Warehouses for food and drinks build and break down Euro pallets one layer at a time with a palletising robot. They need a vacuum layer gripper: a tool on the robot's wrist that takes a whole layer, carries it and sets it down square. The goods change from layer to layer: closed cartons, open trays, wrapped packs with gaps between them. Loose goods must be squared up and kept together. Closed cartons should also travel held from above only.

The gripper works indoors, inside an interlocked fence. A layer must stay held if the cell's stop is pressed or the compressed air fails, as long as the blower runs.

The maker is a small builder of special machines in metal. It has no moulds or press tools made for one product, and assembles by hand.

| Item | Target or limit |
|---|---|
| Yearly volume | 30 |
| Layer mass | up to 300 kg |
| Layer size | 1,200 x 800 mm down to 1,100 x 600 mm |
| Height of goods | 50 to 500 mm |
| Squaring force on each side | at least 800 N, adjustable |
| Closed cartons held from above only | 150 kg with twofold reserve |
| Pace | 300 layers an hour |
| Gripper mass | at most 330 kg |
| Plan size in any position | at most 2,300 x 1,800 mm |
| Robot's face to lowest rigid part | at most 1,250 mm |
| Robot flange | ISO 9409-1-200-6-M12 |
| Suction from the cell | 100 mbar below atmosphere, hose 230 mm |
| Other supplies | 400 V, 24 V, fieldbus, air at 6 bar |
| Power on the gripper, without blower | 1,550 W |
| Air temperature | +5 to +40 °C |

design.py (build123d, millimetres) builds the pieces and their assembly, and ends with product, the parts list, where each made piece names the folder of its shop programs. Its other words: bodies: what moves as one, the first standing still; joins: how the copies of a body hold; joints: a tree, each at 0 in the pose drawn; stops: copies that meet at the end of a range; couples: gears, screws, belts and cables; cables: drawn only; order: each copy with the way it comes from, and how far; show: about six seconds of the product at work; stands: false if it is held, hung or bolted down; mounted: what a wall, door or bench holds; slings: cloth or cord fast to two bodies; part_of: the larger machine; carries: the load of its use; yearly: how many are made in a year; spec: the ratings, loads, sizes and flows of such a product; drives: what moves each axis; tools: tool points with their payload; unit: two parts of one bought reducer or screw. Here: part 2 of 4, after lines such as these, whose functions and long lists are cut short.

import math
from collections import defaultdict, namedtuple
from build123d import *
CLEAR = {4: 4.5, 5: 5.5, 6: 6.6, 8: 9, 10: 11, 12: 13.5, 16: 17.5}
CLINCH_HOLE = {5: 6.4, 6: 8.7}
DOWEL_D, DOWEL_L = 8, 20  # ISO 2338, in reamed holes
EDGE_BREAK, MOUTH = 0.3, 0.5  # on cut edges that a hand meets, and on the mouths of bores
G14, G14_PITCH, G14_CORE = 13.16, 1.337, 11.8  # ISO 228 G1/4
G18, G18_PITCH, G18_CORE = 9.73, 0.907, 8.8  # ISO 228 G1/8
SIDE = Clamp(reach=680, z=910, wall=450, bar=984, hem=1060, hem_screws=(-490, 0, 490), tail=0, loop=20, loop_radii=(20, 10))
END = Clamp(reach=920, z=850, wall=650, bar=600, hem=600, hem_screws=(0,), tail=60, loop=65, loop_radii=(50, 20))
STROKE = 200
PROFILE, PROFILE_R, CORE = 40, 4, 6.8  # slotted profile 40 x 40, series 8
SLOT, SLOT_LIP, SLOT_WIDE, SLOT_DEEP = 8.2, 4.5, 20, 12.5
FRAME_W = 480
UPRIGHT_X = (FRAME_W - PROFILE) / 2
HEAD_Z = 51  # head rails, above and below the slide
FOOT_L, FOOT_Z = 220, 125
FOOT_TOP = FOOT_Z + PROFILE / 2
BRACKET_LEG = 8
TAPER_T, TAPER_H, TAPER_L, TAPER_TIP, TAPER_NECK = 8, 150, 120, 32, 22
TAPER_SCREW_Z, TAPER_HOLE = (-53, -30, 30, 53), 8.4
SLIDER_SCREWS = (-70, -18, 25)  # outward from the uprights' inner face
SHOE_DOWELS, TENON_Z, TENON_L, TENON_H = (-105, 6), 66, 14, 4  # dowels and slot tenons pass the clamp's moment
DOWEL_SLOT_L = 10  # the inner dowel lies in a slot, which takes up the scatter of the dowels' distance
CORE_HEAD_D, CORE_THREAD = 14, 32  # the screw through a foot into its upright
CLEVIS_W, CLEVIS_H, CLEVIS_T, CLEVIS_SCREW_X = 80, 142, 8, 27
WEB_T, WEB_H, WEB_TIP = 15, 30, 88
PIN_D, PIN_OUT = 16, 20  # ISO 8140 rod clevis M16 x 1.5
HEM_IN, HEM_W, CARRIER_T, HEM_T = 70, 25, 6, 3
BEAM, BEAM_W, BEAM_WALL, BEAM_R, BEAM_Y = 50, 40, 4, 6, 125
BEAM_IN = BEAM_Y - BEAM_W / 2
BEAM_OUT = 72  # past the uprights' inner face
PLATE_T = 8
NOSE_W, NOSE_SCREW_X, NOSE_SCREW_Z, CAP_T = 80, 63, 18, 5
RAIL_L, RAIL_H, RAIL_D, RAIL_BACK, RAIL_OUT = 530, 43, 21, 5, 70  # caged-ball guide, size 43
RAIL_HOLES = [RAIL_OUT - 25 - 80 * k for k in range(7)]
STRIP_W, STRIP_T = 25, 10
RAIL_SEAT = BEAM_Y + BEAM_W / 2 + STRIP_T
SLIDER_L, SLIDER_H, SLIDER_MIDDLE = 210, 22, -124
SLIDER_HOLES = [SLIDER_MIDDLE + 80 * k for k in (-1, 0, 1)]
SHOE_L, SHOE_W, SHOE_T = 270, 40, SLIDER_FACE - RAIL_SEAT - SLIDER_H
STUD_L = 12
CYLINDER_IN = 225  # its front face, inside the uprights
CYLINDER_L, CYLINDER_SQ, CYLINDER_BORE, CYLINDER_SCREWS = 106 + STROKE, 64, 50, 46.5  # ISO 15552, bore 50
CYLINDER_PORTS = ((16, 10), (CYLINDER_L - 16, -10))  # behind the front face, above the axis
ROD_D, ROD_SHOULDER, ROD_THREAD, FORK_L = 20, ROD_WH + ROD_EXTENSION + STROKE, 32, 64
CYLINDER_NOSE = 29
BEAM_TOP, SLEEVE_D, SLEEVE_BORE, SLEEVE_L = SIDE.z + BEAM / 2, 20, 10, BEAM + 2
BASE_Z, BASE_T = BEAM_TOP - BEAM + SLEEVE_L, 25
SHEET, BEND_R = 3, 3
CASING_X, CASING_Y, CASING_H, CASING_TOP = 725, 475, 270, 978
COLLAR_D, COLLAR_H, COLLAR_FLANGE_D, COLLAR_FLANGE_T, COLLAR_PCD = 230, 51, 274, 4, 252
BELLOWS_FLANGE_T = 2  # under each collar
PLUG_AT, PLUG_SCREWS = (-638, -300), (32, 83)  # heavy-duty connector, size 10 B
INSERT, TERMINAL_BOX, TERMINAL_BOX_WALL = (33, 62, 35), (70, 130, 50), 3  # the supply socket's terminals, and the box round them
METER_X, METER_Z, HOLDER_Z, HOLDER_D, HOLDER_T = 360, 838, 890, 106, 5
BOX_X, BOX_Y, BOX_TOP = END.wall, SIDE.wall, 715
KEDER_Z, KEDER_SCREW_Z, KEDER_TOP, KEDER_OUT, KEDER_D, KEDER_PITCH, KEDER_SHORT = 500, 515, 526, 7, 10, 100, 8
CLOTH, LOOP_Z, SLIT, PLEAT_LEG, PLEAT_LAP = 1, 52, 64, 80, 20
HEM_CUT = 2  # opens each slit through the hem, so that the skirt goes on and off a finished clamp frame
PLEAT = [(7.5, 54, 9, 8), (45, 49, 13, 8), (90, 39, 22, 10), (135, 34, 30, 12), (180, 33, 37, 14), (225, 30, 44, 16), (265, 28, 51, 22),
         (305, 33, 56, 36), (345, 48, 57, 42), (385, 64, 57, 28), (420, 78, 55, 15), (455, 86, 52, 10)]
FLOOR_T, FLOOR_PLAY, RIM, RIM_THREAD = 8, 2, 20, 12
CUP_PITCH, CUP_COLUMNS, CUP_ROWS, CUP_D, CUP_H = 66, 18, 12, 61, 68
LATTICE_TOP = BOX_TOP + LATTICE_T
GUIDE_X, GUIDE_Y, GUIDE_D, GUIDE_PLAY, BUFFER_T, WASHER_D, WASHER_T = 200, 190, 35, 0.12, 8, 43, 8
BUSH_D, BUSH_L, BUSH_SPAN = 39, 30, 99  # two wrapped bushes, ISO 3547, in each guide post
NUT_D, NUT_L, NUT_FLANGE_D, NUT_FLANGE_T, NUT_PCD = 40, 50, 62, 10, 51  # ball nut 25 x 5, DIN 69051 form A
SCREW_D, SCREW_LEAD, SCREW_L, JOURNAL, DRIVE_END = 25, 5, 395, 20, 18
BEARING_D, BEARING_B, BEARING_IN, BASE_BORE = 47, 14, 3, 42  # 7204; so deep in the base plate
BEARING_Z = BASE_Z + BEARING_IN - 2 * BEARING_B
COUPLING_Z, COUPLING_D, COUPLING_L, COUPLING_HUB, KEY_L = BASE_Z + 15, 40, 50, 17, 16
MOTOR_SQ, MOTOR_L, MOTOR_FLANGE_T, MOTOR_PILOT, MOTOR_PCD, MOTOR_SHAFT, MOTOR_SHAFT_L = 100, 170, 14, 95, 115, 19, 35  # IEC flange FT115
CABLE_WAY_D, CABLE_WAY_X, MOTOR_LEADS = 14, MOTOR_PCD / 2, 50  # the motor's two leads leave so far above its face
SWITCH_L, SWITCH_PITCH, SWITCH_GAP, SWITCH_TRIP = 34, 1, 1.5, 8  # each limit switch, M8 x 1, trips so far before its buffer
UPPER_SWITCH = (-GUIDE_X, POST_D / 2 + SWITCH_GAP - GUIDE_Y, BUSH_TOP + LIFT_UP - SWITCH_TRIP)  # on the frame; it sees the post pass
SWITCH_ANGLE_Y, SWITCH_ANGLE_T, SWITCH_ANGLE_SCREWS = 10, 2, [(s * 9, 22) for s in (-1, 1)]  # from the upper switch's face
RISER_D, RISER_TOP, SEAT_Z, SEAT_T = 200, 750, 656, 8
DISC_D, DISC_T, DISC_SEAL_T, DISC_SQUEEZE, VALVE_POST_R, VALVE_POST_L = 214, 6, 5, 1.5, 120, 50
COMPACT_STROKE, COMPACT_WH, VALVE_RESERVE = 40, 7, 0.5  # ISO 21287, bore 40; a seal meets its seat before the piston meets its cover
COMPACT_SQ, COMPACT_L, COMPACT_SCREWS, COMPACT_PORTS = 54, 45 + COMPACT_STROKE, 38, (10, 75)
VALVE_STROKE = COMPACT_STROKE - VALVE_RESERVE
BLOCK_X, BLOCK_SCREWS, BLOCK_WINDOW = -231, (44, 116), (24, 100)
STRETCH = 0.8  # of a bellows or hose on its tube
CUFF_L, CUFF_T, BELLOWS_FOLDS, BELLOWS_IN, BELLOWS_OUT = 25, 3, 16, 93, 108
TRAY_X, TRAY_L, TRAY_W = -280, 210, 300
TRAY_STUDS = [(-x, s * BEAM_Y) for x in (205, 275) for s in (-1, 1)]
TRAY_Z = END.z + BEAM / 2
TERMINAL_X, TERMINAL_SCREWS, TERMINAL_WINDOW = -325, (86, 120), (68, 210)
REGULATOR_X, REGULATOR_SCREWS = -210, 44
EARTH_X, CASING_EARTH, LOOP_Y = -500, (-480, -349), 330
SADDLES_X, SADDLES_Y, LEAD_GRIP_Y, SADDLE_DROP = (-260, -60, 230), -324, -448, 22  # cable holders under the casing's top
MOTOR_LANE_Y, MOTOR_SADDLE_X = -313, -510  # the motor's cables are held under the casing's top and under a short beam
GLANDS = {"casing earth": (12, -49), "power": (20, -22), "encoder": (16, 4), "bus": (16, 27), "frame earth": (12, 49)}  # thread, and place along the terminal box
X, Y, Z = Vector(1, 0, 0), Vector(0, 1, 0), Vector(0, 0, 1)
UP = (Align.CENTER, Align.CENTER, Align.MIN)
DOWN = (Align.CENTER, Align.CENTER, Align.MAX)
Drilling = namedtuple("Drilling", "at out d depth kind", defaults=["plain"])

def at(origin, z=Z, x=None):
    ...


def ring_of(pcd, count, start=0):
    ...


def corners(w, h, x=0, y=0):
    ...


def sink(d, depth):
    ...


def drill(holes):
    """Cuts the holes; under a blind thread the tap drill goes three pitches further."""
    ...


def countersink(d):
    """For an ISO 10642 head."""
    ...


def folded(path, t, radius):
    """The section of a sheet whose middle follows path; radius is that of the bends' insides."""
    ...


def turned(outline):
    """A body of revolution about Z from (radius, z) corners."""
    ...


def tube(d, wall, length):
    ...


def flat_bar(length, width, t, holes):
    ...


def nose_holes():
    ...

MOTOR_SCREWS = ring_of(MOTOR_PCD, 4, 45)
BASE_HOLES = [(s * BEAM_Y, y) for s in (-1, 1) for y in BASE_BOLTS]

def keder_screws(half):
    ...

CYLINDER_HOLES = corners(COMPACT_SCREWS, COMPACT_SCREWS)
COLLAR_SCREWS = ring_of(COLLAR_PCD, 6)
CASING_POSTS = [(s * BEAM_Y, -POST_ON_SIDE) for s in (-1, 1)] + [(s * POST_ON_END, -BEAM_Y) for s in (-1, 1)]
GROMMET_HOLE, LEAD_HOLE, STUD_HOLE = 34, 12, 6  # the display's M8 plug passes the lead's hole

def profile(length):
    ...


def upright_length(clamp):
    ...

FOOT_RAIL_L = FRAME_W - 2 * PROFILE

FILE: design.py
CORE_TAP = Drilling((0, 0, 0), -Z, 8, CORE_THREAD, "blind")  # in the core of an upright's lower end


def upright(clamp):
    with BuildPart() as bar:
        add(profile(upright_length(clamp)))
        drill([CORE_TAP])
    return bar.part


def make_side_upright():
    return upright(SIDE)


def make_end_upright():
    return upright(END)


def make_head_rail():
    """On the long sides its ends stay without caps, so their edges are broken."""
    with BuildPart() as rail:
        add(profile(FRAME_W))
        chamfer(rail.faces().filter_by(Axis.Z).edges(), EDGE_BREAK)
    return rail.part


def make_foot_rail():
    return profile(FOOT_RAIL_L)


CORE_SCREW_AT = (0, -PROFILE / 2, FOOT_L - PROFILE / 2)


def make_foot():
    """Its -Y side lies below; the head of the screw into the upright is sunk to the floor of that slot."""
    with BuildPart() as foot:
        add(profile(FOOT_L))
        drill([Drilling(CORE_SCREW_AT, -Y, TAPER_HOLE, PROFILE), Drilling(CORE_SCREW_AT, -Y, CORE_HEAD_D, SLOT_DEEP)])
    return foot.part


def make_side_bar():
    return profile(SIDE.bar)


def make_end_bar():
    return profile(END.bar)


SHOE_MIDDLE = PROFILE - SHOE_L / 2


def shoe_threads():
    return [Drilling((u - SHOE_MIDDLE, 0, SHOE_T), Z, 8, SHOE_T, "tapped") for u in SLIDER_SCREWS]


def shoe_holes():
    return [(u - SHOE_MIDDLE, 0, SHOE_T) for u in SLIDER_HOLES]


def shoe_dowels():
    return [(u - SHOE_MIDDLE, 0, SHOE_T) for u in SHOE_DOWELS]


def make_slider_shoe():
    """Lies between a slider and its tapered plate."""
    with BuildPart() as shoe:
        add(flat_bar(SHOE_L, SHOE_W, SHOE_T, shoe_threads()))
        drill([Drilling(p, Z, DOWEL_D, SHOE_T) for p in shoe_dowels()])  # H7
        with Locations(*shoe_holes()):
            sink(TAPER_HOLE, SHOE_T)
            countersink(8)
    return shoe.part


TENONS = [(PROFILE / 2, s * TENON_Z) for s in (-1, 1)]
TAPER_DOWELS, TAPER_BLIND = [(u, 0) for u in SHOE_DOWELS], DOWEL_L - SHOE_T + 0.5
TAPER_SLOT, TAPER_BORE = TAPER_DOWELS


def make_tapered_plate():
    """X runs outward from the upright's inner face; Z = 0 lies on the slider's shoe. The outer dowel places it, and the inner one bears on the flanks of a slot."""
    half = [(PROFILE, TAPER_H / 2), (-TAPER_NECK, TAPER_H / 2), (-TAPER_L, TAPER_TIP / 2)]
    with BuildPart() as plate:
        with BuildSketch() as outline:
            Polygon(*half, *[(x, -y) for x, y in reversed(half)], align=None)
            fillet(outline.vertices(), 5)
            with Locations(*[(x, 0) for x in SLIDER_SCREWS], *[(PROFILE / 2, z) for z in TAPER_SCREW_Z]):
                Circle(TAPER_HOLE / 2, mode=Mode.SUBTRACT)
            with Locations(*[(SLIDER_SCREWS[1], z) for z in TAPER_SCREW_Z[::3]]):
                Circle(4, mode=Mode.SUBTRACT)
        extrude(amount=TAPER_T)
        drill([Drilling((*TAPER_BORE, 0), -Z, DOWEL_D, TAPER_BLIND)] + [Drilling((*p, 0), -Z, DOWEL_D, TAPER_T) for p in TENONS])  # H7
        with BuildSketch():
            with Locations(TAPER_SLOT):
                SlotOverall(DOWEL_SLOT_L, DOWEL_D)  # H7 across its flanks
        extrude(amount=TAPER_BLIND, mode=Mode.SUBTRACT)
        with Locations((SLIDER_SCREWS[2], 0, TAPER_T)):
            countersink(8)
    return plate.part


def make_clevis_plate():
    with BuildPart() as plate:
        with BuildSketch():
            RectangleRounded(CLEVIS_W, CLEVIS_H, 10)
            RectangleRounded(38, 42, 3, mode=Mode.SUBTRACT)  # the rod clevis passes here
            with Locations((WEB_T / 2 + 2, 0)):  # open between the head rails on the side where the pin goes in
                RectangleRounded(CLEVIS_W, 2 * HEAD_Z - PROFILE, 3, align=(Align.MIN, Align.CENTER), mode=Mode.SUBTRACT)
            with Locations(*corners(2 * CLEVIS_SCREW_X, 2 * HEAD_Z)):
                Circle(CLEAR[8] / 2, mode=Mode.SUBTRACT)
        extrude(amount=CLEVIS_T)
    return plate.part


def make_clevis_web():
    """Y = 0 stands on the clevis plate; the tongue below it lies in that plate's window."""
    half = [(18, -CLEVIS_T), (18, 0), (CLEVIS_H / 2 - 4, 0), (CLEVIS_H / 2 - 4, 8), (WEB_TIP / 2, WEB_H)]
    with BuildPart() as web:
        with BuildSketch():
            Polygon(*half, *[(-x, y) for x, y in reversed(half)], align=None)
            with Locations((0, PIN_OUT - CLEVIS_T)):
                Circle(PIN_D / 2, mode=Mode.SUBTRACT)  # H7
        extrude(amount=WEB_T)
    return web.part


def hem_holes(clamp, t, tapped):
    return ([Drilling((s * UPRIGHT_X, 0, t), Z, CLEAR[6], t) for s in (-1, 1)]
            + [Drilling((x, 0, t), Z, 6, t, "tapped") if tapped else Drilling((x, 0, t), Z, CLEAR[6], t) for x in clamp.hem_screws])


def make_side_hem_carrier():
    return flat_bar(SIDE.hem, HEM_W, CARRIER_T, hem_holes(SIDE, CARRIER_T, True))


def make_end_hem_carrier():
    return flat_bar(END.hem, HEM_W, CARRIER_T, hem_holes(END, CARRIER_T, True))


def make_side_hem_strip():
    return flat_bar(SIDE.hem, HEM_W, HEM_T, hem_holes(SIDE, HEM_T, False))


def make_end_hem_strip():
    return flat_bar(END.hem, HEM_W, HEM_T, hem_holes(END, HEM_T, False))


# ---------------------------------------------------------------- skirt. Origin: on the box's wall at the keder's height, with -Y outward
def run_of(clamp):
    """Half the length of the wall that this clamp faces."""
    return BOX_X if clamp is SIDE else BOX_Y


def keder_section():
    """X points out from the wall."""
    with BuildSketch() as section:
        Rectangle(SHEET, KEDER_TOP - KEDER_Z, align=Align.MIN)
        with Locations((KEDER_OUT, 0)):
            Circle(KEDER_OUT)
            Circle(KEDER_D / 2 + 0.25, mode=Mode.SUBTRACT)
            Rectangle(KEDER_D / 2, KEDER_D, align=(Align.CENTER, Align.MAX), mode=Mode.SUBTRACT)
    return section.sketch


def keder_holes(clamp):
    return [Drilling((x, -SHEET, KEDER_SCREW_Z - KEDER_Z), -Y, CLEAR[5], SHEET) for x in keder_screws(run_of(clamp))]


def keder_rail(clamp):
    with BuildPart() as rail:
        with BuildSketch(Plane((0, 0, 0), x_dir=-Y, z_dir=-X)):
            add(keder_section())
        extrude(amount=run_of(clamp) - KEDER_SHORT, both=True)
        drill(keder_holes(clamp))
    return rail.part


def make_side_keder_rail():
    return keder_rail(SIDE)


def make_end_keder_rail():
    return keder_rail(END)


def keder_cord(clamp):
    """White piping with a flag to weld the curtain to; its ends run out along the corner pleats."""
    corner, ear = run_of(clamp) + KEDER_OUT - 8, PLEAT[0][1]
    half = [(corner, -KEDER_OUT, 0), (corner + ear, -KEDER_OUT - ear, KEDER_D / 2 - PLEAT[0][0])]
    with BuildPart() as cord:
        with BuildLine() as path:
            FilletPolyline(*[(-x, y, z) for x, y, z in reversed(half)], *half, radius=12)
        with BuildSketch(Plane(path.line @ 0, z_dir=path.line % 0)):
            Circle(KEDER_D / 2)
        sweep(path=path.line)
        with Locations((0, CLOTH / 2 - KEDER_OUT, 0)):
            Box(2 * (run_of(clamp) + KEDER_OUT - PLEAT_LEG - 1), CLOTH, 25, align=DOWN)
    return cord.part


def make_side_keder():
    return keder_cord(SIDE)


def make_end_keder():
    return keder_cord(END)


def curtain(clamp):
    """Hangs inside the pressure bar, loops out under it and up to the hem strip; its tail hangs free, slit for the feet."""
    hem, hem_z, low, hang = clamp.reach - HEM_IN - clamp.wall, FOOT_TOP + CARRIER_T + CLOTH / 2 - KEDER_Z, LOOP_Z - KEDER_Z, KEDER_OUT + CLOTH / 2
    path = [(-hang, -KEDER_D / 2), (-hang, low), (clamp.loop - hem, low), (30 - hem, hem_z), (-25 - hem, hem_z), (-40 - hem, clamp.tail - KEDER_Z)]
    wide, narrow = run_of(clamp) + KEDER_OUT - PLEAT_LEG + PLEAT_LAP, clamp.hem / 2
    rise = Plane((0, *path[2]), x_dir=X, z_dir=X.cross(Vector(0, *path[3]) - Vector(0, *path[2])))
    with BuildPart() as cloth:
        with BuildSketch(Plane.YZ):
            add(folded(path, CLOTH, (35, *clamp.loop_radii, 12)))
        extrude(amount=wide, both=True)
        with BuildSketch(rise):
            for s in (-1, 1):
                Polygon(*[(s * x, y) for x, y in ((wide, 38), (wide, 300), (narrow, 300), (narrow, 88))][::s], align=None)
                with Locations((s * UPRIGHT_X, 62)):
                    Rectangle(SLIT, 20)
        extrude(amount=15, both=True, mode=Mode.SUBTRACT)
        with BuildSketch(Plane.XY.offset(hem_z + CLOTH)):
            with Locations(*[(s * (narrow + wide) / 2, -hem - 20) for s in (-1, 1)]):
                Rectangle(wide - narrow, 80)
            with Locations(*[(s * UPRIGHT_X, -hem - HEM_W / 2 - 21) for s in (-1, 1)]):
                Rectangle(SLIT, 40)
            with Locations(*[(s * (UPRIGHT_X - (SLIT - HEM_CUT) / 2), -hem) for s in (-1, 1)]):
                Rectangle(HEM_CUT, HEM_W + 4)
            with Locations(*[(h.at[0], -hem) for h in hem_holes(clamp, 0, False)]):
                Circle(3.5)
        extrude(amount=clamp.tail - FOOT_TOP - 10, mode=Mode.SUBTRACT)
        with Locations(*[(s * UPRIGHT_X, HEM_W / 2 + 1 - hem, FOOT_Z - 15 - KEDER_Z) for s in (-1, 1)]):
            Box(SLIT, 45, 60, align=(Align.CENTER, Align.MIN, Align.MIN), mode=Mode.SUBTRACT)
    return cloth.part


def make_side_curtain():
    return curtain(SIDE)


def make_end_curtain():
    return curtain(END)


def pleat_line(row, inward):
    """Across a pleat at one row, from wall to wall, so far inside its outer face. Z points out along the corner's diagonal, Y up."""
    drop, ear, root, belly = row
    start, middle, tip = PLEAT_LEG - PLEAT_LAP, 0.55 * ear, 5
    turn = lambda along, out: Vector(along - out, 0, along + out) / math.sqrt(2)
    lead = Edge.make_bezier(turn(-start, 0), turn(-root, 0), turn(-root, 0), turn(middle - belly, middle), turn(ear - tip, ear + tip), turn(ear, ear))
    lap, shares = (1, 0.65, 0.3), (0, 0.12, 0.25, 0.4, 0.55, 0.7, 0.82, 0.91, 0.96, 0.985, 1)
    spots = [turn(k * (inward - PLEAT_LAP) - start, -inward) for k in lap] + [lead.position_at(u) + lead.tangent_at(u).cross(Y) * -inward for u in shares]
    spots += [Vector(-p.X, 0, p.Z) for p in spots[-2::-1]]
    half = [-0.15 * k for k in lap] + list(shares)
    return Edge.make_spline([p - Y * drop for p in spots], parameters=half + [2 - u for u in half[-2::-1]])


def make_corner_pleat():
    """Joins two curtains, and leaves them the slack to close on a smaller layer."""
    sections = []
    for row in PLEAT:
        outer, inner = pleat_line(row, 0), pleat_line(row, CLOTH)
        sections.append(Face(Wire([outer, Edge.make_line(outer @ 1, inner @ 1), inner, Edge.make_line(inner @ 0, outer @ 0)])))
    with BuildPart() as pleat:
        loft(sections)
    return pleat.part


# ---------------------------------------------------------------- bought: fasteners
def hexagon(af, low, high, mode=Mode.ADD):
    with BuildSketch(Plane.XY.offset(low)) as section:
        RegularPolygon(af / 2, 6, major_radius=False)
    extrude(section.sketch, high - low, mode=mode)


def shank(d, length):
    return [(0, -length), (d / 2 - 0.6, -length), (d / 2, 0.6 - length)]


def button_screw(d, length):
    head, high, key = {4: 7.6, 5: 9.5, 6: 10.5, 8: 14}[d] / 2, 0.55 * d, {4: 2.5, 5: 3, 6: 4, 8: 5}[d]
    with BuildPart() as screw:
        with BuildSketch(Plane.XZ):
            with BuildLine():
                Polyline((0.4 * head, high), (0, high), *shank(d, length), (d / 2, 0), (head, 0), (head, 0.15 * high))
                ThreePointArc((head, 0.15 * high), (0.74 * head, 0.68 * high), (0.4 * head, high))
            make_face()
        revolve(axis=Axis.Z)
        hexagon(key, 0.4 * high, high, Mode.SUBTRACT)
    return screw.part


def cap_screw(d, length):
    head, key = {5: 8.5, 6: 10, 8: 13, 10: 16}[d] / 2, {5: 4, 6: 5, 8: 6, 10: 8}[d]
    with BuildPart() as screw:
        add(turned([*shank(d, length), (d / 2, 0), (head, 0), (head, 0.9 * d), (0.9 * head, d), (0, d)]))
        hexagon(key, 0.45 * d, d, Mode.SUBTRACT)
    return screw.part


def countersunk_screw(d, length):
    with BuildPart() as screw:
        add(turned([*shank(d, length), (d / 2, -0.62 * d), (1.12 * d, 0), (0, 0)]))
        hexagon({6: 4, 8: 5, 10: 6}[d], -0.44 * d, 0, Mode.SUBTRACT)
    return screw.part


def hexagon_bolt(d, length, af=16, high=6.4):
    with BuildPart() as bolt:
        add(turned([*shank(d, length), (d / 2, 0), (0, 0)]))
        hexagon(af, 0, high)
    return bolt.part


def set_screw(d, length):
    with BuildPart() as screw:
        add(turned([*shank(d, length), (d / 2, 0), (0, 0)]))
        hexagon(d / 2, -0.4 * length, 0, Mode.SUBTRACT)
    return screw.part


def dowel(d, length):
    return turned([(0, 0), (0.4 * d, 0), (d / 2, 0.1 * d), (d / 2, length - 0.1 * d), (0.4 * d, length), (0, length)])


def nut(d, af, high, collar=0):
    with BuildPart() as body:
        hexagon(af, 0, high)
        if collar:
            with Locations((0, 0, high)):
                Cone(0.47 * af, 0.4 * af, collar, align=UP)
        Hole(d / 2)
    return body.part


def clinch_nut(d):
    r, high = {5: (4.35, 2), 6: (5.5, 4)}[d]
    return turned([(d / 2, -0.9), (CLINCH_HOLE[d] / 2, -0.9), (CLINCH_HOLE[d] / 2, 0), (r, 0), (r, high), (d / 2, high)])


def make_closed_clinch_nut():
    """The sheet flows into a groove in its neck, which is left off"""
    neck = CLINCH_HOLE[5] / 2
    return turned([(2.5, -0.9), (neck, -0.9), (neck, 0), (4.35, 0), (4.35, 3), (3.3, 3), (3.3, 10), (0, 10), (0, 7), (2.5, 7)])


def make_weld_stud():
    """The bead round its foot is left off"""
    return turned([(0, -0.03), (3, -0.03), (3, STUD_L - 0.6), (2.4, STUD_L), (0, STUD_L)])


def make_clinch_stud():
    """Z = 0 is the outer face of the sheet. The head sinks flush into the sheet when it is pressed, and is left off"""
    r = STUD_HOLE / 2 + 0.03
    return turned([*shank(6, SHEET + STUD_L), (3, -SHEET), (r, -SHEET), (r, 0), (0, 0)])


def spacer_post(length, male):
    with BuildPart() as post:
        hexagon(10, 0, length)
        drill([Drilling((0, 0, length), Z, 6, 14)])
        if male:
            add(turned([*shank(6, 8), (3, 0), (0, 0)]))
        else:
            drill([Drilling((0, 0, 0), -Z, 6, 14)])
    return post.part


def make_key():
    with BuildPart() as key:
        Box(6, 6, KEY_L, align=UP)
    return key.part


def make_shaft_nut():
    with BuildPart() as body:
        add(turned([(10, 0), (13, 0), (16, 1.5), (16, 6), (10, 6)]))
        with PolarLocations(16, 4):
            Box(4, 4, 6, align=UP, mode=Mode.SUBTRACT)
    return body.part


# ---------------------------------------------------------------- bought: profile fittings
def slot_nut(d):
    """Z = 0 is the profile's face."""
    half = [(7, -SLOT_LIP), (7, -8.5), (4.8, 0.5 - SLOT_DEEP)]
    with BuildPart() as body:
        with BuildSketch(Plane.YZ):
            Polygon(*[(-y, z) for y, z in half], *reversed(half), align=None)
        extrude(amount=11, both=True)
        Hole(d / 2)
    return body.part


def make_slot_tenon():
    """Z = 0 is the plate's face: the round shank sits in the plate, the head lies along Y in the profile's slot."""
    with BuildPart() as tenon:
        Box(SLOT - 0.1, TENON_L, TENON_H, align=UP)
        chamfer(tenon.edges().group_by(Axis.Z)[-1], 0.5)
        add(turned([*shank(DOWEL_D + 0.03, TAPER_T - 0.5), (DOWEL_D / 2 + 0.015, 0), (0, 0)]))
    return tenon.part


CHEEK = 15.5  # half the room between a bracket's cheeks
DIAGONAL = Plane((0, 0, 0), x_dir=X + Z, z_dir=Z - X)


def make_angle_bracket():
    """Its legs lie along X and Z."""
    with BuildPart() as bracket:
        with BuildSketch(Plane.XZ):
            Polygon((0, 0), (38, 0), (38, 4), (4, 38), (0, 38), align=None)
        extrude(amount=19.5, both=True)
        with Locations((BRACKET_LEG, 0, BRACKET_LEG)):
            Box(40, 2 * CHEEK, 40, align=(Align.MIN, Align.CENTER, Align.MIN), mode=Mode.SUBTRACT)
        with Locations(DIAGONAL.location * Pos(18, 0, 0)):
            Box(4, 2 * CHEEK + 2, 9, mode=Mode.SUBTRACT)  # for the cover's barbs
        drill([Drilling((PROFILE / 2, 0, BRACKET_LEG), Z, 8.4, BRACKET_LEG), Drilling((BRACKET_LEG, 0, PROFILE / 2), X, 8.4, BRACKET_LEG)])
    return bracket.part


def make_bracket_cover():
    with BuildPart() as cover:
        with BuildSketch(Plane.XZ):
            Polygon((38, 0), (40, 0), (40, 6), (6, 40), (0, 40), (0, 38), (4, 38), (38, 4), align=None)
        extrude(amount=20, both=True)
        with BuildSketch(DIAGONAL):
            for s in (-1, 1):
                Polygon(*[(u, s * (CHEEK + v)) for u, v in ((30.5, -1.1), (30.5, -0.1), (20, -0.1), (20, 0.45), (17, -0.3), (17, -1.1))][::s], align=None)
        extrude(amount=4, both=True)
    return cover.part


def make_profile_cap():
    with BuildPart() as cap:
        with BuildSketch():
            RectangleRounded(PROFILE, PROFILE, PROFILE_R)
        extrude(amount=4)
        chamfer(cap.edges().group_by(Axis.Z)[-1], 1)
        add(turned([*shank(CORE + 0.06, 10), (CORE / 2 + 0.03, 0), (0, 0)]))
    return cap.part


# ---------------------------------------------------------------- bought: guides and drives
RACE_Y, RACE_Z, RACE_W = 17.5, 13, 6


def make_guide_rail():
    """X runs outward from the uprights' inner face; Z = 0 lies on the beam."""
    lip, low, high = RACE_Y - 2, RACE_Z - RACE_W / 2, RACE_Z + RACE_W / 2
    half = [(RAIL_H / 2, 0), (RAIL_H / 2, RAIL_D), (lip, RAIL_D), (lip, high), (RACE_Y, high), (RACE_Y, low), (lip, low), (lip, RAIL_BACK)]
    with BuildPart() as rail:
        with BuildSketch(Plane.YZ.offset(RAIL_OUT)):
            Polygon(*half, *[(-y, z) for y, z in reversed(half)], align=None)
        extrude(amount=-RAIL_L)
        with Locations(*[(u, 0, RAIL_BACK) for u in RAIL_HOLES]):
            sink(TAPER_HOLE, RAIL_BACK)
            countersink(8)
    return rail.part


def make_slider():
    """The two rows of balls are drawn as ribs"""
    with BuildPart() as slider:
        with Locations((SLIDER_MIDDLE, 0, SLIDER_H)):
            Box(SLIDER_L, 23, 13.5, align=DOWN)
        with Locations((SLIDER_MIDDLE, 0, RACE_Z)):
            Box(SLIDER_L, 2 * RACE_Y - 0.06, RACE_W - 0.06)
        drill([Drilling((u, 0, SLIDER_H), Z, 8, 13.5, "tapped") for u in SLIDER_HOLES])
    return slider.part


PISTON_BACK, PISTON_L = 33, 40


def make_clamp_cylinder():
    """Z = 0 is its front face; the ports look to +X, the sensor's groove to -X."""
    with BuildPart() as body:
        with BuildSketch():
            RectangleRounded(CYLINDER_SQ - 2, CYLINDER_SQ - 2, 10)
        extrude(amount=-CYLINDER_L)
        with BuildSketch(Plane.XY, Plane.XY.offset(30 - CYLINDER_L)):
            RectangleRounded(CYLINDER_SQ, CYLINDER_SQ, 6)
        extrude(amount=-30)
        add(turned([(0, 0), (20, 0), (20, 18), (15, CYLINDER_NOSE), (0, CYLINDER_NOSE)]))
        with Locations((0, 0, -PISTON_BACK)):
            sink(CYLINDER_BORE, PISTON_L + STROKE)
        with Locations((0, 0, CYLINDER_NOSE)):
            sink(ROD_D + 0.08, CYLINDER_NOSE + PISTON_BACK)
        drill([Drilling((*p, 0), Z, 8, 16, "tapped") for p in corners(CYLINDER_SCREWS, CYLINDER_SCREWS)])
        drill([Drilling((CYLINDER_SQ / 2, y, -back), X, G14, 10, "tapped") for back, y in CYLINDER_PORTS])
        with Locations(*[(19.5, y, z) for (back, y), z in zip(CYLINDER_PORTS, (-24, 24 - CYLINDER_L))]):
            Box(6, 4, 20, mode=Mode.SUBTRACT)
        with Locations((1 - CYLINDER_SQ / 2, 0, -CYLINDER_L / 2)):
            Box(6, 6, CYLINDER_L - 60, mode=Mode.SUBTRACT)
    return body.part


def make_piston_rod():
    r, piston, tip = ROD_D / 2, CYLINDER_BORE / 2 - 0.04, ROD_SHOULDER + ROD_THREAD
    return turned([(0, -PISTON_BACK - PISTON_L), (piston, -PISTON_BACK - PISTON_L), (piston, -PISTON_BACK), (r, -PISTON_BACK), (r, ROD_SHOULDER), (8, ROD_SHOULDER), (8, tip - 1), (7, tip), (0, tip)])


def make_position_sensor():
    with BuildPart() as sensor:
        with Locations((-CYLINDER_SQ / 2 - 5, 0, -CYLINDER_L / 2)):
            Box(12, 14, CYLINDER_L - 66)
        with Locations((2.5 - CYLINDER_SQ / 2, 0, -CYLINDER_L / 2)):
            Box(3, 6.04, CYLINDER_L - 66)
    return sensor.part


def make_throttle_valve():
    """An elbow that throttles the air on its way out of the cylinder; the tube leaves along +X."""
    with BuildPart() as elbow:
        hexagon(17, 0, 5)
        add(turned([*shank(G14, 8), (G14 / 2, 0), (8, 0), (8, 26), (5, 30), (0, 30)]))
        with Locations(at((0, 0, 14), X)):
            Cylinder(7, 24, align=UP)
        drill([Drilling((24, 0, 14), X, 8, 12), Drilling((24, 0, 14), X, 5, 26), Drilling((0, 0, -8), -Z, 6, 24)])
    return elbow.part


FORK_BACK = CYLINDER_IN + 2 * PROFILE + PIN_OUT - FORK_L


def make_rod_clevis():
    with BuildPart() as fork:
        Cylinder(13, 24, align=UP)
        with BuildSketch(Plane.YZ):
            with Locations((0, 24)):
                RectangleRounded(32, FORK_L + 19 - 24, 5, align=(Align.CENTER, Align.MIN))
        extrude(amount=16, both=True)
        with Locations((0, 0, FORK_L - 32)):
            Box(16, 32, 60, align=UP, mode=Mode.SUBTRACT)
        drill([Drilling((0, 0, 0), -Z, 16, FORK_L - 32, "tapped"), Drilling((16, 0, FORK_L), X, PIN_D + 0.04, 32)])
    return fork.part


def make_clevis_pin():
    r = PIN_D / 2 - 0.02
    return turned([(0, 20), (9.5, 20), (10.5, 19), (10.5, 16), (r, 16), (r, -16.2), (6, -16.2), (6, -17.55), (r, -17.55), (r, -20), (r - 1, -21), (0, -21)])


def make_pin_clip():
    with BuildPart() as clip:
        add(tube(23, 5.5, 1.3))
        Box(12, 10.4, 1.3, align=(Align.MIN, Align.CENTER, Align.MIN), mode=Mode.SUBTRACT)
    return clip.part


def make_guide_bearing():
    bore, r = (GUIDE_D + GUIDE_PLAY) / 2, BUSH_D / 2 + 0.025
    return turned([(bore, 0), (r - 0.5, 0), (r, 1), (r, BUSH_L - 1), (r - 0.5, BUSH_L), (bore, BUSH_L)])


def make_ball_nut():
    """Z = 0 is the underside of the flange."""
    bore, r, rim, low = SCREW_D / 2 + 0.03, NUT_D / 2, NUT_FLANGE_D / 2, NUT_FLANGE_T - NUT_L
    with BuildPart() as body:
        add(turned([(bore, low), (r - 1, low), (r, low + 1), (r, 0), (rim, 0), (rim, NUT_FLANGE_T), (bore, NUT_FLANGE_T)]))
        drill([Drilling((*p, NUT_FLANGE_T), Z, CLEAR[6], NUT_FLANGE_T) for p in ring_of(NUT_PCD, 6)])
    return body.part


SHAFT_NUT_Z, DRIVE_END_Z = 2 * BEARING_B, COUPLING_Z - BEARING_Z


def keyway(inner, outer, low, high):
    with Locations((inner, 0, low)):
        Box(outer - inner, 6, high - low, align=(Align.MIN, Align.CENTER, Align.MIN), mode=Mode.SUBTRACT)


def make_ball_screw():
    """Z = 0 is the shoulder under the bearings; above them the end is machined M20 x 1, and then for the coupling, with a keyway."""
    r, journal, end, top = SCREW_D / 2, JOURNAL / 2, DRIVE_END / 2, DRIVE_END_Z + COUPLING_HUB
    with BuildPart() as screw:
        add(turned([(0, -SCREW_L), (r - 1, -SCREW_L), (r, 1 - SCREW_L), (r, 0), (journal, 0), (journal, DRIVE_END_Z), (end, DRIVE_END_Z), (end, top - 0.5), (end - 0.5, top), (0, top)]))
        keyway(end - 3.5, end, DRIVE_END_Z + 0.5, top)
    return screw.part


def make_bearing_inner():
    return tube(32.9, (32.9 - JOURNAL) / 2, BEARING_B)


def make_bearing_outer():
    return tube(BEARING_D, (BEARING_D - 33) / 2, BEARING_B)


COUPLING_SCREW = Drilling((0, COUPLING_D / 2, COUPLING_L - COUPLING_HUB / 2), Y, 5, (COUPLING_D - MOTOR_SHAFT) / 2 + 1, "tapped")


def make_shaft_coupling():
    """Its claws still interlock if the spider fails. Both hubs and the spider are drawn as one"""
    r, lower, upper, hub, top = COUPLING_D / 2, DRIVE_END / 2 + 0.01, MOTOR_SHAFT / 2 + 0.01, COUPLING_HUB + 1, COUPLING_L
    with BuildPart() as coupling:
        add(turned([(0, hub), (lower, hub), (lower, 0.5), (lower + 0.5, 0), (r, 0), (r, top), (upper + 0.5, top), (upper, top - 0.5), (upper, top - hub), (0, top - hub)]))
        keyway(0, DRIVE_END / 2 + 2.8, 0, hub)
        keyway(0, MOTOR_SHAFT / 2 + 2.8, top - hub, top)
        drill([COUPLING_SCREW])
    return coupling.part


def make_servo_stator():
    """Z = 0 is its face, and the shaft points down. Power with brake, and encoder, each leave by a lead of their own."""
    with BuildPart() as motor:
        with BuildSketch():
            RectangleRounded(MOTOR_SQ, MOTOR_SQ, 8)
        extrude(amount=MOTOR_FLANGE_T)
        with BuildSketch(Plane.XY.offset(MOTOR_FLANGE_T)):
            RectangleRounded(MOTOR_SQ - 2, MOTOR_SQ - 2, 36)
            with Locations(*MOTOR_SCREWS):
                Circle(9, mode=Mode.SUBTRACT)
        extrude(amount=108)
        Cylinder(46, MOTOR_L - 25, align=UP)  # brake
        Cylinder(38, MOTOR_L, align=UP)  # encoder
        Cylinder(MOTOR_PILOT / 2, 3, align=DOWN)
        with Locations((0, 0, MOTOR_LEADS)):
            Box(2 * CABLE_WAY_X + 16, 24, 30, align=UP)
        with Locations(at((0, 0, -3), -Z)):
            sink(24.08, 143)
        drill([Drilling((*p, MOTOR_FLANGE_T), Z, CLEAR[8], MOTOR_FLANGE_T) for p in MOTOR_SCREWS])
    return motor.part


def make_servo_rotor():
    r, end = MOTOR_SHAFT / 2, -MOTOR_SHAFT_L
    with BuildPart() as rotor:
        add(turned([(0, end), (r - 0.5, end), (r, end + 0.5), (r, -3), (12, -3), (12, 140), (0, 140)]))
        keyway(r - 3.5, r, end + 0.5, end + 0.5 + KEY_L)
    return rotor.part


def make_limit_switch():
    """Z = 0 is its sensing face; the lead leaves at its other end."""
    with BuildPart() as switch:
        Cylinder(4, SWITCH_L, align=UP)
    return switch.part


def make_switch_angle():
    """The origin is the face of its switch, which lies along Y."""
    top = BASE_Z - UPPER_SWITCH[2]
    with BuildPart() as angle:
        with BuildSketch(Plane.YZ):
            add(folded([(SWITCH_ANGLE_Y + SWITCH_ANGLE_T / 2, -9), (SWITCH_ANGLE_Y + SWITCH_ANGLE_T / 2, top - SWITCH_ANGLE_T / 2), (29, top - SWITCH_ANGLE_T / 2)], SWITCH_ANGLE_T, 1))
        extrude(amount=15, both=True)
        drill([Drilling((0, SWITCH_ANGLE_Y, 0), -Y, 8.2, SWITCH_ANGLE_T)] + [Drilling((*p, top), Z, CLEAR[5], SWITCH_ANGLE_T) for p in SWITCH_ANGLE_SCREWS])
    return angle.part

# ---------------------------------------------------------------- bought: vacuum and air
def make_suction_cup():
    """Bellows with 2.5 folds on a G1/4 nipple that holds a ball check valve."""
    r, h = CUP_D / 2, CUP_H
    folds = [(10, -14), (r - 1, -23), (r - 11, -32), (r - 1, -41), (r - 11, -51), (r, -h)]
    return turned([(3, FLOOR_T), (G14 / 2, FLOOR_T), (G14 / 2, 0), (10, 0), *folds, *[(x - 3, z) for x, z in reversed(folds)], (3, -14)])


VALVE_FACE = VALVE_POST_L + DISC_T  # from the seat to the cylinder
VALVE_TIP = COMPACT_WH + VALVE_STROKE  # what the rod stands out when such a valve is shut
VENT_SPACER = SEAT_T + DISC_SEAL_T - DISC_SQUEEZE - COMPACT_WH - VALVE_RESERVE
DISC_BACK = DISC_SEAL_T - DISC_SQUEEZE + DISC_T


def make_valve_cylinder():
    """Z = 0 is its front face; the ports look to +Y."""
    with BuildPart() as body:
        with BuildSketch():
            RectangleRounded(COMPACT_SQ, COMPACT_SQ, 7)
        extrude(amount=-COMPACT_L)
        with Locations((0, 0, -15.5)):
            sink(40, 12 + COMPACT_STROKE)
        sink(12.08, 16)
        drill([Drilling((*p, 0), Z, 6, 14, "tapped") for p in CYLINDER_HOLES])
        drill([Drilling((0, COMPACT_SQ / 2, -back), Y, G18, 8, "tapped") for back in COMPACT_PORTS])
        with Locations(*[(0, 17.5, z) for z in (-13, 13 - COMPACT_L)]):
            Box(3, 4, 12, mode=Mode.SUBTRACT)
    return body.part


def make_valve_rod():
    return turned([(0, -28), (19.96, -28), (19.96, -16), (6, -16), (6, VALVE_TIP), (4, VALVE_TIP), (4, VALVE_TIP - 14), (0, VALVE_TIP - 14)])


def make_push_fitting():
    with BuildPart() as fitting:
        hexagon(13, 0, 8)
        add(turned([*shank(G18, 6), (G18 / 2, 0), (5.5, 0), (5.5, 18), (0, 18)]))
        drill([Drilling((0, 0, 18), Z, 6, 12), Drilling((0, 0, 18), Z, 4, 24)])
    return fitting.part


def make_non_return_valve():
    with BuildPart() as valve:
        hexagon(14, 0, 8)
        add(turned([*shank(G18, 6), (G18 / 2, 0), (6.5, 0), (6.5, 32), (0, 32)]))
        drill([Drilling((0, 0, 32), Z, 8, 14), Drilling((0, 0, 32), Z, 5, 38)])
    return valve.part


def make_sensor_adapter():
    """A sensor screws into its top; a tube pushes in from below."""
    with BuildPart() as adapter:
        hexagon(19, 0, 14)
        add(turned([*shank(G14, 11), (G14 / 2, 0), (0, 0)]))
        drill([Drilling((0, 0, 14), Z, G14, 12, "tapped"), Drilling((0, 0, -11), -Z, 6, 9), Drilling((0, 0, 14), Z, 4, 25)])
    return adapter.part


BELLOWS_L = CASING_TOP - RISER_TOP


def make_duct_bellows():
    """Z = 0 is the riser's rim. Its cuff is clamped on the riser and its flange under the collar, and nothing rubs when the chamber moves."""
    r, out, wall, rim, top = RISER_D / 2 - STRETCH, RISER_D / 2 + CUFF_T, 2, COLLAR_FLANGE_D / 2, BELLOWS_L + BELLOWS_FLANGE_T
    fold = (BELLOWS_L - 12) / BELLOWS_FOLDS
    zigzag = [((BELLOWS_OUT if k % 2 else BELLOWS_IN), 4 + fold * k / 2) for k in range(1, 2 * BELLOWS_FOLDS)]
    with BuildPart() as bellows:
        add(turned([(r, -CUFF_L), (out, -CUFF_L), (out, 4), *[(x + wall, z) for x, z in zigzag], (out, BELLOWS_L - 8), (out, BELLOWS_L), (rim, BELLOWS_L), (rim, top), (r, top),
                    (r, BELLOWS_L - 8), *[(x - wall, z) for x, z in reversed(zigzag)], (r, 4)]))
        drill([Drilling((*p, top), Z, CLEAR[6], BELLOWS_FLANGE_T) for p in COLLAR_SCREWS])
    return bellows.part


def band_clamp(d):
    with BuildPart() as band:
        add(tube(d + 1.6, 0.8, 12))
        with Locations(at((0, -d / 2 - 5.5, 6), X)):
            Cylinder(5.2, 22)
    return band.part


HOSE_L = 190  # where the cell's hose takes over


def make_suction_hose():
    """The end of the hose from the blower."""
    r = COLLAR_D / 2
    ribs = [p for z in range(54, HOSE_L - 5, 15) for p in ((r + 2, z - 4), (r + 5, z), (r + 2, z + 4))]
    return turned([(r - STRETCH, 0), (r + 2, 0), *ribs, (r + 2, HOSE_L), (r - STRETCH, HOSE_L)])


def make_hose_sleeve():
    """The hose's fabric sleeve hangs in soft folds, with a thick hem."""
    rows = [(24, -1, 125, 1), (36, -1, 127, 2), (60, 0, 126, 2.5), (100, 0, 126.5, 3), (145, -1, 128, 3.5), (HOSE_L, -6, 133, 4)]  # z, shift, radius and depth of even folds
    with BuildPart() as sleeve:
        sections = []
        for z, shift, r, fold in rows:
            waves = [(r + fold * math.cos(6 * a + z / 45), a) for a in (math.radians(15 * k) for k in range(24))]
            sections.append(Face(Wire([Edge.make_spline([Vector(shift + q * math.cos(a), q * math.sin(a), z) for q, a in waves], periodic=True)])))
        loft(sections)
        Hole(COLLAR_D / 2 + 5)
    return sleeve.part


def grommet(hole, bore):
    """Z = 0 is the outer face of the sheet."""
    r = hole / 2
    return turned([(bore / 2, -SHEET - 2), (r - 0.5, -SHEET - 2), (r + 0.6, -SHEET - 0.5), (r + 0.6, -SHEET), (r, -SHEET), (r, 0), (r + 2.5, 0), (r + 2.5, 2), (bore / 2, 2)])


# ---------------------------------------------------------------- bought: controls
# Ports under the valve terminal, for each clamp's two tubes and its sensor
TUBE_PORTS = {"front": ((-300, -74), (-300, -88)), "rear": ((-300, 74), (-300, 88)), "right": ((-300, 60), (-325, 60)), "left": ((-350, -62), (-350, -46))}
SENSOR_PORTS = {"front": (-350, -97), "rear": (-350, 97), "right": (-325, -60), "left": (-350, 37)}
TERMINAL_W, TERMINAL_L, TERMINAL_H = 100, 230, 56
TERMINAL_Z = TRAY_Z + SHEET
BLOCK_PORTS = [(BLOCK_X, y) for y in (40, 26, -44, -34, -14, 0)]
# Sockets: place on the unit, the way that they look, and thread
Socket = namedtuple("Socket", "at out d")
TERMINAL_SOCKETS = {"bus": Socket((-39, -TERMINAL_L / 2, 20), -Y, 12), "meter": Socket((-21, -TERMINAL_L / 2, 44), -Y, 8), "switch": Socket((30, -TERMINAL_L / 2, 44), -Y, 8),
                    "regulator": Socket((TERMINAL_W / 2, 18, 20), X, 8), "block": Socket((-13, TERMINAL_L / 2, 20), Y, 8),
                    **{name: Socket((x - TERMINAL_X, y, 0), -Z, 8) for name, (x, y) in SENSOR_PORTS.items()}}
BLOCK_SOCKETS = {"terminal": Socket((-30, 15, 20), -X, 8), "box": Socket((27, 0, 36), X, 8), "skirt": Socket((27, 33, 36), X, 8), "switch": Socket((0, -46, 36), -Y, 8)}
BLOCK_INLET = Socket((-30, -15, 14), -X, G18)
AIR_INLET, AIR_OUTLET = Socket((0, -TERMINAL_L / 2, 20), -Y, 12), Socket((-27, TERMINAL_L / 2, 20), Y, 8)
PLUG_THREAD = 6


def socket_holes(sockets):
    return [Drilling(*socket, PLUG_THREAD, "tapped") for socket in sockets.values()]


def cable_plug(d, lead):
    """A keyed round plug, moulded onto its lead, with its coupling screw."""
    r, bore = d / 2, lead / 2 + 0.1
    return turned([(bore, -PLUG_THREAD + 0.5), (r, -PLUG_THREAD + 0.5), (r, 0), (r + 1.2, 0), (r + 1.2, 6), (r + 0.5, 6), (r + 0.5, 12), (bore + 0.8, 18), (bore, 18)])


def make_earth_lug():
    """Its barrel looks to -Y."""
    with BuildPart() as lug:
        with BuildSketch():
            Circle(6)
            Rectangle(5, 16, align=(Align.CENTER, Align.MAX))
        extrude(amount=1)
        with Locations(at((0, -9, 3), -Y)):
            Cylinder(2.9, 9, align=UP)
        drill([Drilling((0, 0, 1), Z, 6.4, 1), Drilling((0, -18, 3), -Y, 4, 8)])
    return lug.part


def make_valve_terminal():
    """Fieldbus node with digital and analogue inputs, two analogue outputs and an IO-Link master, and four 5/3 valves that are closed in the middle."""
    with BuildPart() as terminal:
        Box(TERMINAL_W, TERMINAL_L, TERMINAL_H - 14, align=UP)
        with Locations((0, -75, 0)):
            Box(TERMINAL_W, 80, TERMINAL_H, align=UP)
        with Locations(*[(0, y, 0) for y in (-10, 20, 50, 80)]):
            Box(TERMINAL_W - 8, 26, TERMINAL_H, align=UP)
        drill([Drilling((*p, 0), -Z, 5, 10, "tapped") for p in corners(*TERMINAL_SCREWS)])
        drill([Drilling((x - TERMINAL_X, y, 0), -Z, 8, 6) for pair in TUBE_PORTS.values() for x, y in pair])
        drill(socket_holes(TERMINAL_SOCKETS))
        for port in (AIR_INLET, AIR_OUTLET):
            with Locations(at(port.at, port.out)):
                add(tube(port.d + 5, 2.5, 10))  # push-in fitting
    return terminal.part


def make_pressure_regulator():
    with BuildPart() as regulator:
        Box(50, 60, 44, align=UP)
        with BuildSketch(Plane.XY.offset(44)):
            RectangleRounded(46, 50, 6)
        extrude(amount=40)
        drill([Drilling((0, s * REGULATOR_SCREWS / 2, 0), -Z, 5, 10, "tapped") for s in (-1, 1)])
    return regulator.part


def make_valve_block():
    """Three bistable 5/2 valves and three sensor inputs, with IO-Link; ported through its sealed underside."""
    with BuildPart() as block:
        Box(60, 130, 14, align=UP)
        Box(60, 100, 26, align=UP)
        with Locations(*[(0, y, 0) for y in (-32, 0, 32)]):
            Box(54, 28, 44, align=UP)
        drill([Drilling((*p, 14), Z, CLEAR[5], 14) for p in corners(*BLOCK_SCREWS)] + [Drilling((0, y, 0), -Z, 6, 6) for x, y in BLOCK_PORTS] + socket_holes(BLOCK_SOCKETS))
        drill([Drilling(*BLOCK_INLET, 8, "tapped")])
    return block.part


def make_vacuum_sensor():
    with BuildPart() as sensor:
        hexagon(19, 0, 8)
        add(turned([*shank(G14, 10), (G14 / 2, 0), (9, 0), (9, 46), (0, 46)]))
        with Locations(at((0, 0, 36), -X)):
            Cylinder(6, 24, align=UP)
        drill([Drilling((0, 0, -10), -Z, 4, 14)])
    return sensor.part


SOCKET_H, PLUG_H, GLAND_H = 29, 72, 24


def make_supply_socket():
    with BuildPart() as socket:
        with BuildSketch():
            RectangleRounded(46, 94, 4)
        extrude(amount=5)
        with BuildSketch():
            RectangleRounded(40, 72, 5)
        extrude(amount=SOCKET_H)
        Box(*INSERT, align=DOWN)  # the insert's terminals
        with BuildSketch(Plane.XZ):
            Polygon((-4, 12), (-4, 24), (-24, 22), (-46, 7), (-46, 2), (-40, 2), (-22, 13), align=None)  # locking lever
        extrude(amount=35, both=True)
        drill([Drilling((*p, 5), Z, CLEAR[4], 5) for p in corners(*PLUG_SCREWS)])
    return socket.part


GLAND_AT = {name: Socket((TERMINAL_BOX[0] / 2, y, -SADDLE_DROP), X, d) for name, (d, y) in GLANDS.items()}


def make_terminal_box():
    """Z = 0 is its rim, which the socket's four screws draw against the casing."""
    w, length, high = TERMINAL_BOX
    with BuildPart() as box:
        with BuildSketch():
            RectangleRounded(w, length, 6)
        extrude(amount=-high)
        with BuildSketch():
            RectangleRounded(w - 3 * TERMINAL_BOX_WALL, length - 2 * TERMINAL_BOX_WALL, 3)
            with Locations(*corners(*PLUG_SCREWS)):
                Circle(4.5, mode=Mode.SUBTRACT)
        extrude(amount=TERMINAL_BOX_WALL - high, mode=Mode.SUBTRACT)
        drill([Drilling((*p, 0), Z, 4, 12, "tapped") for p in corners(*PLUG_SCREWS)] + [Drilling(*gland, 1.5 * TERMINAL_BOX_WALL, "tapped") for gland in GLAND_AT.values()])
    return box.part


def cable_gland(d, lead):
    af, high = {12: (15, 22), 16: (19, 25), 20: (23, 28)}[d]
    with BuildPart() as gland:
        hexagon(af, 0, 3.5)
        add(turned([*shank(d, 8), (d / 2, 0), (d / 2, 6), (0.55 * af, 6), (0.55 * af, high - 5), (d / 2, high), (0, high)]))
        Hole(lead / 2 + 0.1)
    return gland.part


def make_supply_plug():
    with BuildPart() as plug:
        with BuildSketch():
            RectangleRounded(42, 74, 6)
        extrude(amount=22)
        with BuildSketch(Plane.XY.offset(22)):
            RectangleRounded(39, 71, 6)
        with BuildSketch(Plane.XY.offset(PLUG_H)):
            RectangleRounded(37, 56, 10)
        loft()
        hexagon(27, PLUG_H, PLUG_H + 14)
        add(turned([(0, PLUG_H), (12, PLUG_H), (12, PLUG_H + GLAND_H - 5), (8, PLUG_H + GLAND_H), (0, PLUG_H + GLAND_H)]))
    return plug.part


METER_W, METER_H, METER_T = 73, 145, 26


def make_manometer():
    """Z = 0 is its back, which has an M6 mounting thread."""
    with BuildPart() as meter:
        with BuildSketch() as outline:
            Polygon((-METER_W / 2 + 2, -METER_H / 2), (METER_W / 2 - 2, -METER_H / 2), (METER_W / 2 + 1, METER_H / 2), (-METER_W / 2 - 1, METER_H / 2), align=None)
            fillet(outline.vertices(), 9)
        extrude(amount=METER_T)
        fillet(meter.edges().group_by(Axis.Z)[-1], 5)
        with Locations((0, 12, METER_T)):
            Box(48, 88, 1.5, align=DOWN, mode=Mode.SUBTRACT)
        drill([Drilling((0, HOLDER_Z - METER_Z, 0), -Z, 6, 12, "tapped")])
    return meter.part


def make_meter_face():
    with BuildPart() as face:
        Box(48, 88, 1, align=UP)
        with Locations((0, 19, 1)):
            Box(42, 42, 0.4, align=UP)
    return face.part


def make_meter_key():
    with BuildPart() as key:
        with BuildSketch():
            RectangleRounded(12, 13, 2)
        extrude(amount=1.5)
    return key.part


def make_meter_plug():
    return turned([(0, 0), (7, 0), (7, 22), (4, 30), (0, 30)])


SADDLE_CABLES = ((-9, 12), (7, 8))  # off the holder's middle, and diameter


def saddle():
    """The cables snap in through the slits."""
    with BuildPart() as holder:
        Box(24, 40, 32, align=DOWN)
        for y, d in SADDLE_CABLES:
            drill([Drilling((12, y, -SADDLE_DROP), X, d + 1, 24)])
            with Locations((0, y, -SADDLE_DROP)):
                Box(24, d / 2, 12, align=DOWN, mode=Mode.SUBTRACT)
    return holder.part


def make_cable_holder():
    return saddle()


def make_stud_saddle():
    with BuildPart() as holder:
        add(saddle())
        drill([Drilling((0, 0, 0), Z, 6, STUD_L + 1, "tapped")])
    return holder.part


# ---------------------------------------------------------------- where each copy goes, and in which order
places, bodies, joins, named = defaultdict(list), defaultdict(list), [], {}
CLAMPS = {"front": (SIDE, 0), "right": (END, 90), "rear": (SIDE, 180), "left": (END, 270)}  # each is laid out as the front one, then turned
TERMINAL, BLOCK = Pos(TERMINAL_X, 0, TERMINAL_Z), Pos(BLOCK_X, 0, LATTICE_TOP)


def heading(place, way):
    return [round(v, 4) + 0 for v in (place * Pos(way)).position - place.position]


def copy_of(name, body, place):
    places[name].append(place)
    bodies[body].append(f"{name}-{len(places[name])}")
    return bodies[body][-1]


def fit(steps, name, body, where, travel=40, way=Z, then=()):
    """Adds copies, and the steps that bring them in from way; then: the moves further out. Both are in the piece's own axes."""
    names, paths = [copy_of(name, body, place) for place in where], defaultdict(list)
    for copy, place in zip(names, where):
        paths[tuple(tuple(heading(place, move)) for move in ((way * travel, *then) if then else (way,)))].append(copy)
    steps += [{"put": group, "path": [list(move) for move in path]} if then else {"put": group, "from": list(path[0]), "travel": travel} for path, group in paths.items()]
    return names


def put(steps, names, way, travel):
    steps.append({"put": names, "from": list(way), "travel": travel})


def aside(steps, name, own, way, travel):
    """A group that is built aside, then brought in."""
    steps += [{"group": name, "steps": own}, {"put": ["@" + name], "from": list(way), "travel": travel}]


def join(kind, firsts, seconds):
    """Pairs two lists off; a list of one meets all of the other."""
    count = max(len(firsts), len(seconds))
    joins.extend([firsts[k * len(firsts) // count], seconds[k * len(seconds) // count], kind] for k in range(count))


def on(points, z, way=Z, frame=Pos()):
    return [frame * at((*p, z), way) for p in points]


def plug_in(steps, body, unit, sockets):
    for d in sorted({socket.d for socket in sockets.values()}):
        fit(steps, f"Cable plug M{d}", body, [unit * at(s.at, s.out) for s in sockets.values() if s.d == d], 10)


def build_frame(steps):
    """Four beams welded into a cross, with the clamps' rails and cylinders."""
    long_beams = fit(steps, "Long beam", "frame", [Rot(0, 0, a) * Pos(0, -BEAM_Y, END.z) for a in (0, 180)], 60)
    pads = fit(steps, "Crossing pad", "frame", on([(x, y) for y, x in corners(2 * BEAM_Y, 2 * BEAM_Y)], END.z + BEAM / 2))
    short_beams = fit(steps, "Short beam", "frame", [Rot(0, 0, a) * Pos(0, -BEAM_Y, SIDE.z) for a in (270, 90)], 60)
    join("weld", pads, long_beams)  # MAG fillets
    join("weld", pads, short_beams * 2)
    join("weld", fit(steps, "Beam sleeve", "frame", on(BASE_HOLES, BEAM_TOP - BEAM), 60), short_beams)
    beams = {"front": short_beams, "right": long_beams, "rear": short_beams[::-1], "left": long_beams[::-1]}
    noses = []
    for name, (clamp, angle) in CLAMPS.items():
        turn = Rot(0, 0, angle)
        bridge = fit(steps, "Cylinder bridge", "frame", [turn * at((0, CYLINDER_IN - clamp.reach, clamp.z), -Y, X)], 80, Y)
        ends = [turn * at((s * BEAM_IN, -clamp.reach - BEAM_OUT, clamp.z), -Y, X * s) for s in (-1, 1)]
        strips = [turn * at((s * (RAIL_SEAT - STRIP_T), RAIL_L / 2 - RAIL_OUT - clamp.reach, clamp.z), X * s, -Y) for s in (-1, 1)]
        join("weld", bridge, beams[name])
        join("weld", fit(steps, "Nut strip", "frame", strips), beams[name])  # stitch welds
        join("weld", fit(steps, "Beam nose", "frame", ends), beams[name])
        noses += ends
    for x, y in [*CASING_POSTS, *[(-x, -y) for x, y in CASING_POSTS], *TRAY_STUDS, (EARTH_X, -BEAM_Y)]:
        short = abs(x) == BEAM_Y
        join("weld", [short_beams[x > 0] if short else long_beams[y > 0]], fit(steps, "Weld stud", "frame", [Pos(x, y, BEAM_TOP if short else TRAY_Z)]))
    saddle_at = (-BEAM_Y, MOTOR_LANE_Y, BEAM_TOP - BEAM)
    join("weld", short_beams[:1], fit(steps, "Weld stud", "frame", [at(saddle_at, -Z)]))
    for name, (clamp, angle) in CLAMPS.items():
        turn, body = Rot(0, 0, angle), name + " clamp"
        rails = [turn * at((s * RAIL_SEAT, -clamp.reach, clamp.z), X * s, -Y) for s in (-1, 1)]
        covered = [u for u in RAIL_HOLES if abs(u - SLIDER_MIDDLE) < SLIDER_L / 2]
        for rail in rails:
            slider = copy_of("Slider", body, rail)
            put(steps, [copy_of("Guide rail", "frame", rail), slider], heading(rail, Z), 40)
            fit(steps, "Countersunk screw M8x16", "frame", [rail * Pos(u, 0, RAIL_BACK) for u in RAIL_HOLES if u not in covered])
            fit(steps, "Countersunk screw M8x16", "frame", [rail * Pos(u, 0, RAIL_BACK) for u in covered])
            steps[-1]["aside"] = {slider: heading(rail, X * -STROKE)}
        named[name + " shoes"] = fit(steps, "Slider shoe", body, [rail * Pos(SHOE_MIDDLE, 0, SLIDER_H) for rail in rails])
        fit(steps, "Countersunk screw M8x25", body, [rail * Pos(u, 0, SLIDER_H + SHOE_T) for rail in rails for u in SLIDER_HOLES])
        axis, own = turn * at((0, CYLINDER_IN - clamp.reach, clamp.z), -Y, X), []
        named[name] = [copy_of("Clamp cylinder", "frame", axis), copy_of("Piston rod", body, axis)]
        put(own, named[name], Z, 80)
        fit(own, "Throttle valve", "frame", [axis * at((CYLINDER_SQ / 2, y, -back), X, -Z) for back, y in CYLINDER_PORTS])
        join("clamp", fit(own, "Position sensor", "frame", [axis], 20, -X), named[name][:1])
        steps += [{"group": name + " cylinder", "steps": own},
                  {"put": [f"@{name} cylinder"], "path": [heading(axis, Z * -(CYLINDER_NOSE + 1)), [0, 0, 100]]}]
        fit(steps, "Button screw M8x20", "frame", on(corners(CYLINDER_SCREWS, CYLINDER_SCREWS), PLATE_T, frame=axis))
    fit(steps, "Beam cap", "frame", [nose * Pos(0, 0, PLATE_T) for nose in noses])
    fit(steps, "Cap screw M5x12", "frame", [nose * Pos(*h.at[:2], PLATE_T + CAP_T) for nose in noses for h in nose_holes()])
    fit(steps, "Stud saddle", "frame", [Pos(saddle_at)], 40, -Z)


def build_controls(steps):
    own = []
    fit(own, "Valve terminal", "frame", [TERMINAL])
    plug_in(own, "frame", TERMINAL, TERMINAL_SOCKETS)
    fit(own, "Control tray", "frame", [Pos(TRAY_X, 0, TRAY_Z)], 40, -Z)
    fit(own, "Pressure regulator", "frame", [Pos(REGULATOR_X, 0, TERMINAL_Z)])
    fit(own, "Cap screw M5x12", "frame", on(corners(*TERMINAL_SCREWS, TERMINAL_X) + [(REGULATOR_X, s * REGULATOR_SCREWS / 2) for s in (-1, 1)], TRAY_Z, -Z))
    aside(steps, "controls", own, Z, 120)
    fit(steps, "Washer M6", "frame", on(TRAY_STUDS, TERMINAL_Z))
    fit(steps, "Lock nut M6", "frame", on(TRAY_STUDS, TERMINAL_Z + 1.6))
    fit(steps, "Earth lug", "frame", [Pos(EARTH_X, -BEAM_Y, TRAY_Z)])  # on a spot that is masked from the coat
    fit(steps, "Lock nut M6", "frame", [Pos(EARTH_X, -BEAM_Y, TRAY_Z + 1)])
